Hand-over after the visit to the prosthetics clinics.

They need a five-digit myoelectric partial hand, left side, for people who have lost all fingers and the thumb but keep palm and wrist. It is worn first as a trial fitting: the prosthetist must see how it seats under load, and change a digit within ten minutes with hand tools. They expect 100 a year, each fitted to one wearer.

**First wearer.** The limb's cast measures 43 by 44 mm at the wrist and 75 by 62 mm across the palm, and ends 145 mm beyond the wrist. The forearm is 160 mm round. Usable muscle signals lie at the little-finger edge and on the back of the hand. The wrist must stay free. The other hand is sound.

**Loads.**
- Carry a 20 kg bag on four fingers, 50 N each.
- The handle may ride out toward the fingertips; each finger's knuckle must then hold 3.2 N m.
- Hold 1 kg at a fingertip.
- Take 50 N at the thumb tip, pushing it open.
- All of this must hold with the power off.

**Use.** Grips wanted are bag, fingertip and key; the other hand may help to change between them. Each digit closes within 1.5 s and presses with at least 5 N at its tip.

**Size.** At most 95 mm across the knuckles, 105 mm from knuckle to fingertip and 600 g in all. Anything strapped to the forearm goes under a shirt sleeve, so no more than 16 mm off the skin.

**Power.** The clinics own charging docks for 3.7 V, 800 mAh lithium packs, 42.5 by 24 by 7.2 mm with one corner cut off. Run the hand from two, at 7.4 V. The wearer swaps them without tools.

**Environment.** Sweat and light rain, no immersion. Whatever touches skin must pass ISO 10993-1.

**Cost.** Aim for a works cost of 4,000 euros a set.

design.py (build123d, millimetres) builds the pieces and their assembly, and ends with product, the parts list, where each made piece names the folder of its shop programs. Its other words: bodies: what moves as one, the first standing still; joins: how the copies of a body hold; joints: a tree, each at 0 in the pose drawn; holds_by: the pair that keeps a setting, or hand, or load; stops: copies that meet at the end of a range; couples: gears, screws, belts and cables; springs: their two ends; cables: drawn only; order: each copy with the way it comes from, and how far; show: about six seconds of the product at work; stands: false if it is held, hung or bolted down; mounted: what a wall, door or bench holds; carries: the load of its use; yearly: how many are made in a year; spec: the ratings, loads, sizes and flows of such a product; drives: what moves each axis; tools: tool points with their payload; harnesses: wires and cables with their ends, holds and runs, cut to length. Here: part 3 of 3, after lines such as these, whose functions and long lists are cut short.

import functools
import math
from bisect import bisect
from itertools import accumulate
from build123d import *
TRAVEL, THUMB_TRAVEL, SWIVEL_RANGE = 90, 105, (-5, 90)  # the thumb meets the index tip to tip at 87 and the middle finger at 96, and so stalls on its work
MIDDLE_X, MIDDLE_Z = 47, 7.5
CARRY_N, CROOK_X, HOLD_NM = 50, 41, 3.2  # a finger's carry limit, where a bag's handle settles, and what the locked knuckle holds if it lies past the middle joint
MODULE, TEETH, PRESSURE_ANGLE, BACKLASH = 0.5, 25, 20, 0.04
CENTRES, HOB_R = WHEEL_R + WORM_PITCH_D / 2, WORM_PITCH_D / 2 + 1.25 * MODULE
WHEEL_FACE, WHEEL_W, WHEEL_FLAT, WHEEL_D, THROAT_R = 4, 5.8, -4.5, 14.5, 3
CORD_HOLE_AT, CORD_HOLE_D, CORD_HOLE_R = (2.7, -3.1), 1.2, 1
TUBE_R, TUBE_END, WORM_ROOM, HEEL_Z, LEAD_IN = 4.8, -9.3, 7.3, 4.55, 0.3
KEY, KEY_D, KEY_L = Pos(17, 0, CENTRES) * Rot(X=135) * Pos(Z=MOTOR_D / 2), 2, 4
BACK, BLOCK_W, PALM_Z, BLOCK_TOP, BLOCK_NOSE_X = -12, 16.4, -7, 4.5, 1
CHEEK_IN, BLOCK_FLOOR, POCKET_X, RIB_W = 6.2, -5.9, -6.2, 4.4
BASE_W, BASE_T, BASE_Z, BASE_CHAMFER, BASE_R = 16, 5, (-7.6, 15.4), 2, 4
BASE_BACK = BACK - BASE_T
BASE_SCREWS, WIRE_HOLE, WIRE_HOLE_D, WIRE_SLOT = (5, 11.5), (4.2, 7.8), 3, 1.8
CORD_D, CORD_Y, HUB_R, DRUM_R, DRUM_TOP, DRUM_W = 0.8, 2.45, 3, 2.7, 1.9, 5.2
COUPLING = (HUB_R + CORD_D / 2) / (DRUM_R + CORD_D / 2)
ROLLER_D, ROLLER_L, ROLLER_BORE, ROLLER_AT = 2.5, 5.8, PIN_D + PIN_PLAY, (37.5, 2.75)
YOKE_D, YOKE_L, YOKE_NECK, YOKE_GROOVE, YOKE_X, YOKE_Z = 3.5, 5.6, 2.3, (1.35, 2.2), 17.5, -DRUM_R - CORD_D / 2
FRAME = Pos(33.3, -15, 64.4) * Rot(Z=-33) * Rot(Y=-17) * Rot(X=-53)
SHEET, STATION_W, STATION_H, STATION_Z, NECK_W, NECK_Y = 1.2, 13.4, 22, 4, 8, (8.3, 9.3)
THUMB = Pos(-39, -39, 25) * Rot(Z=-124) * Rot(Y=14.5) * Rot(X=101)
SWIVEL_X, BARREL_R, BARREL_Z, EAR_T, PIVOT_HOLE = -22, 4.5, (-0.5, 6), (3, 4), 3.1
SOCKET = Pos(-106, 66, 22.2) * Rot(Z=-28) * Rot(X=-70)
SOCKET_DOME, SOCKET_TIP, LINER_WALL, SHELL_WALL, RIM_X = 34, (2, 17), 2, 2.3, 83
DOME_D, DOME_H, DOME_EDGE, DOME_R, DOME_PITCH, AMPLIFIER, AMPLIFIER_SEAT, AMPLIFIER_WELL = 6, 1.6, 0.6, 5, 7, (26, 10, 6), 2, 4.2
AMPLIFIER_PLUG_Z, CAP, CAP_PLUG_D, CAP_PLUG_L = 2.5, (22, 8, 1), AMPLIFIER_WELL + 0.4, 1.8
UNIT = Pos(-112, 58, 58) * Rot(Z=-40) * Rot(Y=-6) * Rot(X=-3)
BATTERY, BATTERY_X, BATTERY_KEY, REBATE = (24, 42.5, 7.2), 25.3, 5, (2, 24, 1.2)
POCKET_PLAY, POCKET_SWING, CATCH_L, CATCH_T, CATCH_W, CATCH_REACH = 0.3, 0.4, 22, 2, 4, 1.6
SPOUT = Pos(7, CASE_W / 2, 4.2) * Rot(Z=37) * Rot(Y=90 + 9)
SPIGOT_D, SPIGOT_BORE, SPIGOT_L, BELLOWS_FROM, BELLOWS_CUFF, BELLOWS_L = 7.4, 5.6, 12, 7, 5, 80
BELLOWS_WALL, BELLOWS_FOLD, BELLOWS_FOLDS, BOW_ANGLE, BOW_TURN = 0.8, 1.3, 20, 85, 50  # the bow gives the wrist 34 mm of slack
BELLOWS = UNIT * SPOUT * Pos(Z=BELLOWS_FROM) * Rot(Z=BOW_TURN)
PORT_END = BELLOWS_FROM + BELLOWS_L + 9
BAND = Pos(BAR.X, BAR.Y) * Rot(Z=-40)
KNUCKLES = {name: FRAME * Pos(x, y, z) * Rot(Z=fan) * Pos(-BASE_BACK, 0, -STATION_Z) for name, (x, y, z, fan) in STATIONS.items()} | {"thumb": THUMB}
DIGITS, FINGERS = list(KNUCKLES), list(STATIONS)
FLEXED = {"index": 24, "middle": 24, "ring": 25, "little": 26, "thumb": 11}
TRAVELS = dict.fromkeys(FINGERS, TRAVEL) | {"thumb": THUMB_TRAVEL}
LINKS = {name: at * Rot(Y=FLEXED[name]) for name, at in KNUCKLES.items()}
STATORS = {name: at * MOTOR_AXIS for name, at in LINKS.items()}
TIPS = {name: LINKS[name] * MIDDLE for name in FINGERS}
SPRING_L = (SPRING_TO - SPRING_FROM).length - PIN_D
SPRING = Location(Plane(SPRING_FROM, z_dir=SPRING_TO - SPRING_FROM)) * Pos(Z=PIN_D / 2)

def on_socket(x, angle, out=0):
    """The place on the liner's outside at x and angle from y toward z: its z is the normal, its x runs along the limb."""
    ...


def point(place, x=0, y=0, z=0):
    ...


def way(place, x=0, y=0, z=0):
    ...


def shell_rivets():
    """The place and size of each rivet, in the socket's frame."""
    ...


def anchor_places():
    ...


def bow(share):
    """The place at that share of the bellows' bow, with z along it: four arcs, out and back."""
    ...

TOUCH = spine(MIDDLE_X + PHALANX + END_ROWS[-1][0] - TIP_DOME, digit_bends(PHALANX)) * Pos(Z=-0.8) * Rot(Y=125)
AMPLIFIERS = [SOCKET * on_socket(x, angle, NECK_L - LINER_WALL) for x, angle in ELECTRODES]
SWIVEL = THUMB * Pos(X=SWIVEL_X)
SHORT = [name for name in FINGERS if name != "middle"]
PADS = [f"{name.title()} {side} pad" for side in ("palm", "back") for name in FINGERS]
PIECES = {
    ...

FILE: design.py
    "Middle pin": {"bought": "hardened dowel pin 2 m6 x 14, stainless C1, ISO 8734", "material": "hardened stainless steel 420, 52 HRC", "finish": "stainless steel"},
    "Roller pin": {"bought": "hardened dowel pin 1.5 m6 x 12, stainless C1, ISO 8734", "material": "hardened stainless steel 420, 52 HRC", "finish": "stainless steel"},
    "Sleeve spring pin": {"bought": "ISO2338 1.5x12"},
    "Tip spring pin": {"bought": "ISO2338 1.5x10"},
    "Board screw": {"bought": "TAPPING 2.2x6.5"},
    "Lid screw": {"bought": "TAPPING 2.2x9.5"},
}

# Each digit's leads: points of the slack behind its base; x, angle and heading of the tape; x of the plug; height of the loop
LEADS = {"index": ([(-23, 7, 8), (-26, 11, 13)], (134, 158, 140), 103, 23), "middle": ([(-24, 7, 8), (-30, 10, 11)], (140, 140, 150), 108, 26),
         "ring": ([(-23, 7, 6), (-27, 10, 12)], (142, 100, 180), 113, 22), "little": ([(-22, 2, 7), (-25, -5, 10)], (135, 88, 170), 118, 24),
         "thumb": ([(-23, 5.5, 12), (-23, 1, 18), (-18, 2, 20), (-15, 7.5, 15)], (133, 196, 70), 98, 19)}
LOOP_FOOT = {"index": 172, "middle": 138, "ring": 114, "little": 102, "thumb": 160}  # the angle at which each loop rises from the shell, between the tabs' legs
THUMB_TAPE, THUMB_SLEEVE = (BACK - 1.5, BASE_W / 2 + 1, 1), [(-17, 10, -7), (-31, 18, -14), (-39, 24, -21), (-48, 27, -25)]  # the thumb's leads cross the palm in a sleeve
PLUG_ANGLE, LEAD_Y = 110, (TUBE_R + CHEEK_IN) / 2
# Each electrode's lead: its tape on top of the shell, then x, angle and height down the palm side and under the socket
ELECTRODE_LEADS = {"open": ((122, 140, -100), [(117, 165, 3), (111, 187), (95, 221), (82, 239), (63, 251), (46, 256, 3), (39, 279, 7), (46, 297, 13)], [(58, 338, 3), (72, 16)]),
                   "close": ((119, 140, -100), [(114.5, 165), (108, 186), (93, 217), (82, 231), (63, 242), (43, 240), (27, 258, 5), (34, 286, 18), (56, 297, 20)], [(63, 345, 4), (64, 20, 3), (73, 52, 3)])}
# Free lengths from motor to tape, across the knuckle, round the loop and from plug to port; in the case and the bellows; across the palm
FREE_LENGTHS = {"index": (8, 79, 94, 31), "middle": (8, 83, 98, 35), "ring": (8, 82, 104, 38), "little": (8, 100, 104, 43), "thumb": (8, 90, 98, 32),
                "bay": (56, 56, 140), "screen": 12, "palm": 70}

NUMBER = {name: k + 1 for k, name in enumerate(DIGITS)}
BASE = {name: f"Finger base-{NUMBER[name]}" for name in FINGERS} | {"thumb": "Thumb base-1"}
BLOCK = {name: f"Knuckle block-{NUMBER[name]}" for name in FINGERS} | {"thumb": "Thumb block-1"}
SLEEVE = {name: f"Finger sleeve-{NUMBER[name]}" for name in FINGERS} | {"thumb": "Thumb core-1"}
TIP = {name: f"Fingertip-{k + 1}" for k, name in enumerate(SHORT)} | {"middle": "Long fingertip-1"}
COVER = {"index": "Index cover-1", "middle": "Long finger cover-1", "ring": "Finger cover-1", "little": "Finger cover-2", "thumb": "Thumb cover-1"}
RIVETED = {f"Tab rivet-{2 * k + n}": f"{name.title()} tab-1" for k, name in enumerate(FINGERS) for n in (1, 2)} | {f"Thumb {end} rivet-1": "Thumb plate-1" for end in ("front", "rear")}


def of(digit, *pieces):
    return [f"{piece}-{NUMBER[digit]}" for piece in pieces]


def pair(digit, piece):
    return [f"{piece}-{2 * NUMBER[digit] - k}" for k in (1, 0)]


def several(piece, count):
    return [f"{piece}-{k + 1}" for k in range(count)]


def put(names, place, x, y, z, travel=30):
    return {"put": [names] if isinstance(names, str) else names, "from": way(place, x, y, z), "travel": travel}


def digit_bodies(name):
    bodies = {f"{name} link": [*of(name, "Drive housing", "Gearmotor", "Worm bush", "Front bush", "Thrust shim", "Thrust housing race", "Sleeve pin"), *pair(name, "Bush"), SLEEVE[name], COVER[name]],
              f"{name} worm": of(name, "Worm", "Gearmotor shaft", "Thrust shaft race", "Worm screw")}
    if name in FINGERS:
        bodies[f"{name} link"] += of(name, "Middle pin", "Roller", "Roller pin", "Sleeve spring pin")
        bodies[f"{name} tip"] = [TIP[name], *of(name, "Tip spring pin", "Return spring", "Tendon yoke", "Tension plate", "Tension screw")] + ["Touch pad-1"] * (name == "index")
    return bodies


def digit_joins(name):
    joins = [*[[piece, *of(name, "Drive housing"), "glue"] for piece in (*of(name, "Gearmotor"), SLEEVE[name])], [*of(name, "Sleeve pin"), SLEEVE[name], "glue"],
             [*of(name, "Fairing"), BLOCK[name], "snap"],
             [COVER[name], SLEEVE[name], "press"],
             *[[bush, *of(name, "Drive housing"), "press"] for bush in (*pair(name, "Bush"), *of(name, "Worm bush", "Front bush"))],  # the block's cheeks, the worm's collar and the gearhead keep their flanges in
             [*of(name, "Spindle"), BLOCK[name], "glue"], [*of(name, "Worm screw", "Worm"), "glue"],  # thread lock
             [*of(name, "Digit screw"), BASE[name], "glue"]]  # thread lock of low strength, which a key undoes
    if name in FINGERS:
        joins += [[pin, SLEEVE[name], "glue"] for pin in of(name, "Middle pin", "Sleeve spring pin", "Roller pin")]
        joins += [[*of(name, "Tip spring pin"), TIP[name], "glue"], [COVER[name], TIP[name], "press"]]
        joins += [[screw, BASE[name], "glue"] for screw in pair(name, "Base screw")]  # thread lock
        joins += [[*of(name, "Tension screw", "Tendon yoke"), "glue"]]  # thread lock of low strength
    return joins


def digit_joints(name):
    span = [-FLEXED[name], TRAVELS[name] - FLEXED[name]]
    joints = [{"name": f"{name} knuckle", "type": "hinge", "on": "thumb swivel" if name == "thumb" else "socket", "moves": f"{name} link",
               "at": point(KNUCKLES[name]), "axis": way(KNUCKLES[name], y=1), "range": span},
              {"name": f"{name} worm", "type": "hinge", "on": f"{name} link", "moves": f"{name} worm", "at": point(STATORS[name]), "axis": way(STATORS[name], z=1)}]
    if name in FINGERS:  # a hinge on a pin, over which the cover bends; the tendon only closes it, the spring opens it
        joints.append({"name": f"{name} middle joint", "type": "hinge", "on": f"{name} link", "moves": f"{name} tip", "at": point(TIPS[name]), "axis": way(TIPS[name], y=1),
                       "range": [COUPLING * end for end in span], "flexes": COVER[name]})
    return joints


def tendon(name, side):
    """Half of the cord: from its middle in the wheel's cross hole past the keeper, round the hub, under the roller and once round the fingertip's drum to the yoke."""
    hub, drum, lanes = HUB_R + CORD_D / 2, DRUM_R + CORD_D / 2, (DRUM_W / 2 - 0.55 * CORD_D, DRUM_W / 2 - 1.6 * CORD_D)
    stop = lambda body, at, x, y, z, dx, dz: [body, point(at, x, side * y, z), way(at, dx, 0, dz)]
    return {"d": CORD_D, "finish": "white cord", "through": [
        *[["socket", point(KNUCKLES[name], CORD_HOLE_AT[0], side * y, CORD_HOLE_AT[1]), way(KNUCKLES[name], y=side)] for y in (0, WHEEL_FACE / 2 - CORD_HOLE_R)],
        stop("socket", KNUCKLES[name], CORD_HOLE_AT[0] - CORD_HOLE_D / 2 - CORD_HOLE_R, CORD_Y, -hub, -1, 0),
        stop("socket", KNUCKLES[name], 0, CORD_Y, -hub, -1, 0),
        stop("socket", KNUCKLES[name], -hub, CORD_Y, 0, 0, 1),
        stop("socket", KNUCKLES[name], -0.3, CORD_Y, hub, 1, 0),
        stop(f"{name} link", LINKS[name], 1, CORD_Y, hub, 1, -0.06),
        stop(f"{name} link", LINKS[name], ROLLER_AT[0], lanes[0], ROLLER_AT[1] - (ROLLER_D + CORD_D) / 2, 1, 0),
        stop(f"{name} link", LINKS[name] * Pos(MIDDLE_X, 0, MIDDLE_Z) * Rot(Y=-19), 0, lanes[0], -drum, 1, 0),
        stop(f"{name} tip", TIPS[name] * Rot(Y=-135), 0, lanes[0], -drum, 1, 0),
        stop(f"{name} tip", TIPS[name] * Rot(Y=135), 0, lanes[0], -drum, 1, 0),
        stop(f"{name} tip", TIPS[name], 0, lanes[1], -drum, 1, 0),
        stop(f"{name} tip", TIPS[name], YOKE_X - YOKE_NECK / 2, sum(YOKE_GROOVE) / 2, YOKE_Z, 1, 0)]}


def strain_cord():
    """Aramid, potted in both spigots with the wires and shorter than they are, so that it takes a pull on the bellows"""
    places = [UNIT * SPOUT, *[BELLOWS * bow(k / 4) * Rot(Z=-BOW_TURN) for k in range(5)], UNIT * SPOUT * Pos(Z=PORT_END)]
    return {"d": CORD_D, "finish": "yellow cord", "through": [["socket", point(at, CORD_D / 2 + 0.1 - SPIGOT_BORE / 2), way(at, z=1)] for at in places]}


def digit_order(name):
    one = lambda piece: of(name, piece)[0]
    knuckle, link = KNUCKLES[name], LINKS[name]
    steps = [{"group": f"{name} housing", "steps": [
        {"put": of(name, "Drive housing")}, *[put(bush, link, 0, y, 0) for bush, y in zip(pair(name, "Bush"), (1, -1))],
        *[put(one(piece), link, 1, 0, 0, 40) for piece in ("Worm bush", "Worm", "Front bush")],
        put(one("Thrust shim"), link, -1, 0, 0), put(of(name, "Thrust housing race", "Thrust shaft race"), link, -1, 0, 0), put(one("Worm screw"), link, -1, 0, 0),  # a key in its socket holds the worm
        put(of(name, "Gearmotor", "Gearmotor shaft"), link, 1, 0, 0, 40)]}]
    if name in FINGERS:
        steps.append({"group": f"{name} sleeve", "steps": [
            {"put": [SLEEVE[name]]}, put(one("Roller"), link, 1, 0, 0), put(one("Roller pin"), link, 0, 1, 0), put(TIP[name], TIPS[name], 1, 0, 0), put(one("Middle pin"), link, 0, 1, 0),
            put(of(name, "Tendon yoke", "Tension plate"), TIPS[name], 0, 0, -1, 8), put(one("Tension screw"), TIPS[name], 1, 0, 0, 40),
            put(of(name, "Sleeve spring pin", "Tip spring pin"), link, 0, 1, 0), put(one("Return spring"), TIPS[name], 0.1, 0, 1)]})
    steps.append({"group": name, "steps": [
        {"put": [BLOCK[name]]}, put(one("Wheel sector"), knuckle, 0, 0, 1), put(f"@{name} housing", link, 0, 0, 1), put(one("Spindle"), knuckle, 0, 1, 0),
        put(f"@{name} sleeve" if name in FINGERS else SLEEVE[name], link, 1, 0, 0, 50), put(one("Sleeve pin"), link * KEY, 0, 0, 1), put(one("Fairing"), knuckle, 0, 0, 1),
        put(COVER[name], link, 1, 0, 0, 90)]})
    return steps


def mount_order():
    """Frame and thumb plate are riveted to the bare shell, from inside."""
    frame = [{"put": ["Knuckle frame-1"]}]
    for name in FINGERS:
        frame += [put(BASE[name], KNUCKLES[name], 1, 0, 0), put(f"{name.title()} tab-1", KNUCKLES[name], -1, 0, 0), put(pair(name, "Base screw"), KNUCKLES[name], -1, 0, 0)]
    rivets = [put(rivet, SOCKET * at, 0, 0, -1, 12) for rivet, (at, _) in zip(RIVETED, shell_rivets())]
    return [{"group": "frame", "steps": frame},
            {"group": "shell", "steps": [{"put": ["Shell-1"]}, put("@frame", FRAME, 1, 0, 0), put("Thumb plate-1", THUMB, 1, 0, 0), {"put": ["Thumb pad-1"], "in_place": "poured"},
                                         *rivets, *[{"put": [f"{pad}-1"], "in_place": "poured"} for pad in PADS]]}]


def swivel_order():
    return [{"group": "barrel", "steps": [{"put": ["Thumb base-1"]}, put("Friction washer-1", THUMB, 0, 0, -1), put("Friction washer-2", THUMB, 0, 0, 1)]},
            put("Thumb bracket-1", THUMB, 1, 0, 0), put(several("Bracket screw", 2), THUMB, 1, 0, 0), put("Pressure plate-1", THUMB, 1, 0, 0), put("@barrel", THUMB, 1, 0, 0),
            *[put(piece, THUMB, 0, 0, -1) for piece in ("Pressure sleeve-1", *several("Disc spring", 2), "Pivot screw-1")], put("Pivot lock screw-1", THUMB, 0, 1, 0)]


def socket_order():
    steps = [{"put": ["Liner-1"]}, put("Zip-1", SOCKET, 0, -1, 0), put("@shell", SOCKET, 1, 0, 0, 70)]
    for k, at in enumerate(AMPLIFIERS):
        steps += [put(f"Electrode dome-{3 * k + n}", at, 0, 0, -1, 12) for n in (1, 2, 3)]
        steps += [put(f"Amplifier-{k + 1}", at, 0, 0, 1), put([f"Electrode screw-{3 * k + n}" for n in (1, 2, 3)], at, 0, 0, 1), put(f"Electrode cap-{k + 1}", at, 0, 0, 1)]
    for k, at in enumerate(anchor_places(), 1):
        steps += [put(f"{piece}-{k}", SOCKET * at, 0, 0, side, 12) for piece, side in (("Liner anchor", -1), ("Anchor washer", 1), ("Anchor screw", 1))]
    return steps


def unit_order():
    return [{"group": "board", "steps": [{"put": ["Control board-1"]}, put(several("Contact pin", 4), UNIT, 0, 0, -1)]},
            {"group": "unit", "steps": [
                {"put": ["Case-1"]}, put("Bellows-1", UNIT * SPOUT, 0, 0, 1), put("Cable port-1", UNIT * SPOUT, 0, 0, 1), {"put": several("Cable tie", 2), "in_place": "tied"},
                put("@board", UNIT, 0, 0, 1), put(several("Board screw", 2), UNIT, 0, 0, 1),
                *[put(piece, UNIT, 0, 0, 1) for piece in ("Button-1", "Lid gasket-1", "Lid-1")], put(several("Lid screw", 4), UNIT, 0, 0, -1), put(several("Contact seal", 2), UNIT, 0, 0, -1),
                *[put(f"Battery-{k}", UNIT, s, 0, -0.5) | {"turn": {"at": point(UNIT, s * (BATTERY_X - BATTERY[0] / 2 + CATCH_REACH), 0, REBATE[2]), "axis": way(UNIT, y=s), "angle": 22}}
                  for k, s in ((1, -1), (2, 1))]]},
            put("@unit", UNIT, 0, 0.3, 1, 60),
            {"put": ["Ring loop-1"], "in_place": "threaded"}, {"put": ["Strap ring-1"], "along": "Ring loop-1"},
            {"put": ["Strap loop-1"], "in_place": "threaded"}, {"put": ["Buckle-1"], "along": "Strap loop-1"}, {"put": ["Strap-1"], "in_place": "threaded"}, put("Hook patch-1", BAND, 0, 0, 1)]


def over(x, angle, height=1.8):
    """A point above the shell, or above the liner behind the shell's rim."""
    return point(SOCKET * on_socket(x, angle, height + SHELL_WALL * (x > RIM_X - 4)))


def flowing(start, points, end):
    """The length of a smooth way between two fixed points, and close points along it."""
    line = Spline(*map(tuple, (start, *points, end)))
    count = round(line.length / 4)
    return [round(line.length + 1), *[point(Pos(line @ (k / count))) for k in range(1, count)]]


def taped(x, angle, heading, height):
    at = SOCKET * on_socket(x, angle, SHELL_WALL + height) * Rot(Z=heading)
    return {"by": "tape", "on": "Shell-1", "at": point(at), "along": way(at, 1)}


def inline_plug(name, side, mate):
    at = SOCKET * on_socket(LEADS[name][2], PLUG_ANGLE, SHELL_WALL + 2.6)
    return {"on": "Shell-1", "by": "PicoBlade 2", "at": point(at), "out": way(at, y=side), "row": way(at, -side), "mates": mate, "keyed": "numbered flags"}


def motor_wires(name, start, end, first=1):
    return [[f"{name.upper()}_{pole}", f"{start}.{first + k}", f"{end}.{k + 1}", "AWG30 flex black", 0.5] for k, pole in enumerate("AB")]


def digit_harness(name):
    """The motor's own leads: along the sleeve's groove, over the bush, through the base, and in a loose loop to their plug."""
    link, knuckle, (slack, tape, plug_x, high), free = LINKS[name], KNUCKLES[name], LEADS[name], FREE_LENGTHS[name]
    joint = [point(link, 4.6, LEAD_Y, 4.2), point(knuckle, 0, LEAD_Y, 4.3), point(knuckle, -6, LEAD_Y, 6), *[point(knuckle, x, *WIRE_HOLE) for x in (BACK, BASE_BACK - SHEET)]]
    loop = [over(tape[0] - 2, LOOP_FOOT[name], 6), over(128, 146, high - 3), over(plug_x + 9, 140, high), over(plug_x, 128, 0.4 * high)]
    holds = {"sleeve": {"by": "tape", "on": of(name, "Gearmotor")[0], "at": point(link, 28, 4.5, CENTRES - 4.5), "along": way(link, -1), "after": of(name, "Gearmotor")[0]}, "shell": taped(*tape, 1)}
    runs = [["motor", free[0], "sleeve", free[1], *joint, *[point(knuckle, *at) for at in slack], "shell" if name in FINGERS else "base"], ["shell", free[2], *loop, "plug"]]
    if name == "thumb":
        holds["base"] = {"by": "tape", "on": BASE[name], "at": point(THUMB, *THUMB_TAPE), "along": way(THUMB, z=-1)}
        runs.append({"via": ["base", FREE_LENGTHS["palm"], *[point(THUMB, *at) for at in THUMB_SLEEVE], "shell"], "cover": "sleeve"})
    # The plug goes on once the lead bush is threaded; from then on both come away with the digit
    return {"name": name.title(), "after": of(name, "Digit screw")[0],
            "ends": {"motor": {"on": of(name, "Gearmotor")[0], "by": "lead", "at": point(link, 36, 3.9, CENTRES - 3.9), "out": way(link, -1), "row": way(link, 0, 1, 1), "pitch": 0.7},
                     "plug": inline_plug(name, -1, f"Trunk.{name}") | {"fitted_in_place": True}},
            "holds": holds, "runs": runs, "wires": motor_wires(name, "motor", "plug")}


def trunk_harness():
    """From the board through the bellows: the motors' pairs end in plugs on the shell, the electrodes' leads pass round the socket."""
    spout = UNIT * SPOUT
    ends = {plug: {"board": "Control board-1", "ref": ref, "fitted_in_place": True} for plug, ref in (("motors", "J2"), ("electrodes", "J3"))}
    holds = {"case": {"by": "glue", "on": "Case-1", "at": point(spout, z=-3), "along": way(spout, z=1)},
             "port": {"by": "glue", "on": "Cable port-1", "at": point(spout, z=PORT_END + 0.5), "along": way(spout, z=1)}}
    runs = [["motors", FREE_LENGTHS["bay"][0], point(UNIT, 7, 4, 6.5), point(UNIT, 0, 11, 6.5), point(UNIT, -5, 14, 6), point(spout, z=-7), "case", FREE_LENGTHS["bay"][2], *[point(BELLOWS * bow(k / 12)) for k in range(13)], "port"],
            ["electrodes", FREE_LENGTHS["bay"][1], point(UNIT, 6, 4, 3), point(UNIT, -8, 0, 2.6), point(UNIT, -9, 11, 2.6), "case"]]
    wires, cables = [], []
    for k, name in enumerate(DIGITS):
        ends[name] = inline_plug(name, 1, f"{name.title()}.plug") | {"after": "@unit"}
        runs.append(["port", FREE_LENGTHS[name][3], point(spout, z=PORT_END + 5), over(LEADS[name][2] + 1, 92, 7), name])
        wires += motor_wires(name, "motors", name, 2 * k + 1)
    for k, (site, (tape, hang, under)) in enumerate(ELECTRODE_LEADS.items()):
        mouth = AMPLIFIERS[k] * Pos(-AMPLIFIER[0] / 2, 0, AMPLIFIER_PLUG_Z)
        ends[site] = {"on": f"Amplifier-{k + 1}", "by": "JST SH 3", "at": point(mouth), "out": way(mouth, -1), "row": way(mouth, y=1), "keyed": "numbered flags", "after": "@unit"}
        holds[f"{site} tape"] = taped(*tape, 1.2) | {"after": "@unit"}
        ends[f"{site} screen"] = {"by": "strip", **{key: taped(tape[0] + 1.5, 124, -95, 1.4)[key] for key in ("at", "along")}}
        climb = flowing(holds["port"]["at"], [point(spout, z=PORT_END + 6), over(tape[0] - 2, 86, 8), over(tape[0] + 3, PLUG_ANGLE)], ends[f"{site} screen"]["at"])
        fall = flowing(holds[f"{site} tape"]["at"], [*[over(*at) for at in (*hang, *under)], point(mouth, -6)], point(mouth, -2.5))
        runs += [["port", *climb, f"{site} screen"], {"via": [f"{site} screen", FREE_LENGTHS["screen"], f"{site} tape", *fall, site], "cover": "white sleeve", "dressed": True}]
        cores = [[net, str(3 * k + pin), str(pin), colour, 0.001] for pin, (net, colour) in enumerate((("+3V3", "red"), (site.upper(), "white"), ("GND", "black")), 1)]
        # The screen goes to GND at the board, and runs on until the lead has left the motors' wires
        cables.append({"kind": "3x0.03 screened flex cable, white", "d": 1.4, "from": "electrodes", "to": f"{site} screen", "cores": cores})
        wires += [[net, f"{site} screen.{pin}", f"{site}.{pin}", f"AWG32 flex {colour}", amps] for net, _, pin, colour, amps in cores]
    return {"name": "Trunk", "after": "Cable port-1", "ends": ends, "holds": holds, "runs": runs, "wires": wires, "cables": cables}


def grip(fingers, thumb, swivel, seconds, **others):
    moves = dict.fromkeys(FINGERS, fingers) | {"thumb": thumb} | others
    return {"move": {f"{name} knuckle": angle for name, angle in moves.items()} | {"thumb rotation": swivel}, "seconds": seconds}


product = {
    "name": "Five-digit myoelectric partial hand",
    "yearly": 100,
    "pieces": PIECES,
    "bodies": {"socket": ["Liner-1"], "thumb swivel": ["Thumb base-1", "Thumb block-1", *several("Friction washer", 2), *of("thumb", "Lead bush", "Digit screw", "Wheel sector", "Spindle", "Fairing")],
               **{body: names for name in DIGITS for body, names in digit_bodies(name).items()}},
    "joins": [["Shell-1", "Liner-1", "press"], *[[f"Electrode cap-{k}", f"Amplifier-{k}", "press"] for k in (1, 2)],
              *[[dome, "Shell-1", "press"] for dome in several("Electrode dome", 6)], *[[washer, "Thumb base-1", "glue"] for washer in several("Friction washer", 2)],
              *[[seal, "Control board-1", "glue"] for seal in several("Contact seal", 2)], ["Lid gasket-1", "Case-1", "glue"],  # self-adhesive
              ["Zip-1", "Liner-1", "sew"],
              ["Cable port-1", "Shell-1", "glue"], ["Bellows-1", "Cable port-1", "press"], ["Bellows-1", "Case-1", "press"], *[[tie, "Bellows-1", "tie"] for tie in several("Cable tie", 2)],
              *[[screw, "Thumb plate-1", "glue"] for screw in several("Bracket screw", 2)],  # thread lock
              *[[f"{pad}-1", other, "glue"] for pad in PADS for other in ("Shell-1", f"{pad.split()[0]} tab-1")],
              *[[rivet, mount, "stake"] for rivet, mount in RIVETED.items()],
              ["Thumb pad-1", "Shell-1", "glue"], ["Thumb pad-1", "Thumb plate-1", "glue"], ["Touch pad-1", TIP["index"], "glue"],
              *[[pin, "Control board-1", "solder"] for pin in several("Contact pin", 4)], *[[battery, "Case-1", "snap"] for battery in several("Battery", 2)],
              ["Strap loop-1", "Case-1", "sew"], ["Strap loop-1", "Buckle-1", "sew"], ["Strap-1", "Buckle-1", "sew"],  # the webbing is sewn to itself round each bar, and swings on it
              ["Ring loop-1", "Case-1", "sew"], ["Ring loop-1", "Strap ring-1", "sew"], ["Hook patch-1", "Strap-1", "sew"],
              *[join for name in DIGITS for join in digit_joins(name)]],
    "joints": [{"name": "thumb rotation", "type": "hinge", "on": "socket", "moves": "thumb swivel", "at": point(SWIVEL, z=sum(BARREL_Z) / 2), "axis": way(SWIVEL, z=1),
                "range": SWIVEL_RANGE, "holds_by": ["Friction washer-1", "Pressure plate-1"]},
               *[joint for name in DIGITS for joint in digit_joints(name)]],
    "stops": [*[{"joint": "thumb rotation", "at": end, "between": ["Thumb base-1", "Thumb bracket-1"]} for end in SWIVEL_RANGE],
              *[{"joint": f"{name} knuckle", "at": end - FLEXED[name], "between": [*of(name, "Drive housing"), BLOCK[name]]} for name in DIGITS for end in (0, TRAVELS[name])]],
    "couples": [*[{"follows": f"{name} worm", "drive": f"{name} knuckle", "ratio": TEETH, "between": of(name, "Worm", "Wheel sector")} for name in DIGITS],
                *[{"follows": f"{name} middle joint", "drive": f"{name} knuckle", "ratio": COUPLING, "cable": True} for name in FINGERS]],
    "springs": [{"copy": of(name, "Return spring")[0], "from": [f"{name} link", point(LINKS[name] * SPRING)], "to": [f"{name} tip", point(LINKS[name] * SPRING, z=SPRING_L)]} for name in FINGERS],
    # VBAT, 7.4 V: two 800 mAh packs in series, through the contact pins, a 4 A fuse and the main switch Q1; 2.5 A with all five digits stalled
    # +3V3, 150 mA: regulator U1 behind the main switch, for the processor with its radio, the watchdog, the motion sensor and the electrode amplifiers
    # Each motor: half a DRV8848, whose shunt limits it to 0.91 A, two pins of J2, the trunk, a plug on the shell and the digit's leads, all AWG30; 0.5 A rated
    # Each shunt reaches its analogue input through 10 k and 100 nF
    # Each electrode: a plug on its amplifier, a screened lead, three pins of J3 and a filtered analogue input
    # The button and the watchdog each open the main switch through the on/off controller, without the processor
    "harnesses": [*map(digit_harness, DIGITS), trunk_harness()],
    "cables": [*[tendon(name, side) for name in FINGERS for side in (-1, 1)], strain_cord()],
    # The limit is 36% of the winding's own stall current: 2.4 W, for the 0.2 s in which the processor ends a stall. It pulses a fresh pack's 8.4 V down to the rated 7.4
    # Running free at its rated voltage, (7.4 - 0.04 x 4.4) V / 3.3 mV s / 1600 = 78 degrees a second. There is no brake: the worm locks itself
    "drives": [{"joint": f"{name} knuckle", "by": of(name, "Gearmotor", "Gearmotor shaft"), "rated": 0.5, "peak": 0.98, "speed": 78, "brake": True} for name in DIGITS],
    "tools": [{"on": TIP["index"], "at": point(TIPS["index"], 36, 0, -9), "payload_kg": 1}],  # held by the locked worm while the wearer's arm lifts it
    "order": [*mount_order(), *socket_order(), *swivel_order(), *[step for name in DIGITS for step in digit_order(name)],
              *[step for name in DIGITS for step in (put(of(name, "Lead bush"), KNUCKLES[name], 1, 0, 0), put(f"@{name}", KNUCKLES[name], 1, 0, 0, 110),
                                                     put(of(name, "Digit screw"), KNUCKLES[name], 0, 0, -1, 10))],
              put("Touch pad-1", LINKS["index"] * TOUCH, 0, 0, 1, 5), *unit_order()],
    "show": [grip(-22, -8, 0, 0.8), grip(30, 76, 27, 1.2), grip(-22, 0, 27, 1), grip(-22, 0, 88, 0.8), grip(62, 72, 88, 1.2), grip(0, 0, 0, 1)],
    "stands": False, "mounted": ["Liner-1"],
    "carries": [{"on": [SLEEVE[name] for name in FINGERS], "newtons": CARRY_N * len(FINGERS), "way": way(LINKS["middle"], z=1)}],  # carry limit: a bag of 20 kg, hooked on four fingers and held by the locked worms
    "spec": {"grams": 490, "volts": 7.4,
             "loads": [*[{"on": SLEEVE[name], "newtons": CARRY_N, "way": way(LINKS[name], z=1), "at": point(LINKS[name], CROOK_X)} for name in FINGERS],
                       *[{"joint": f"{name} knuckle", "newton_metres": HOLD_NM} for name in FINGERS]]},
}
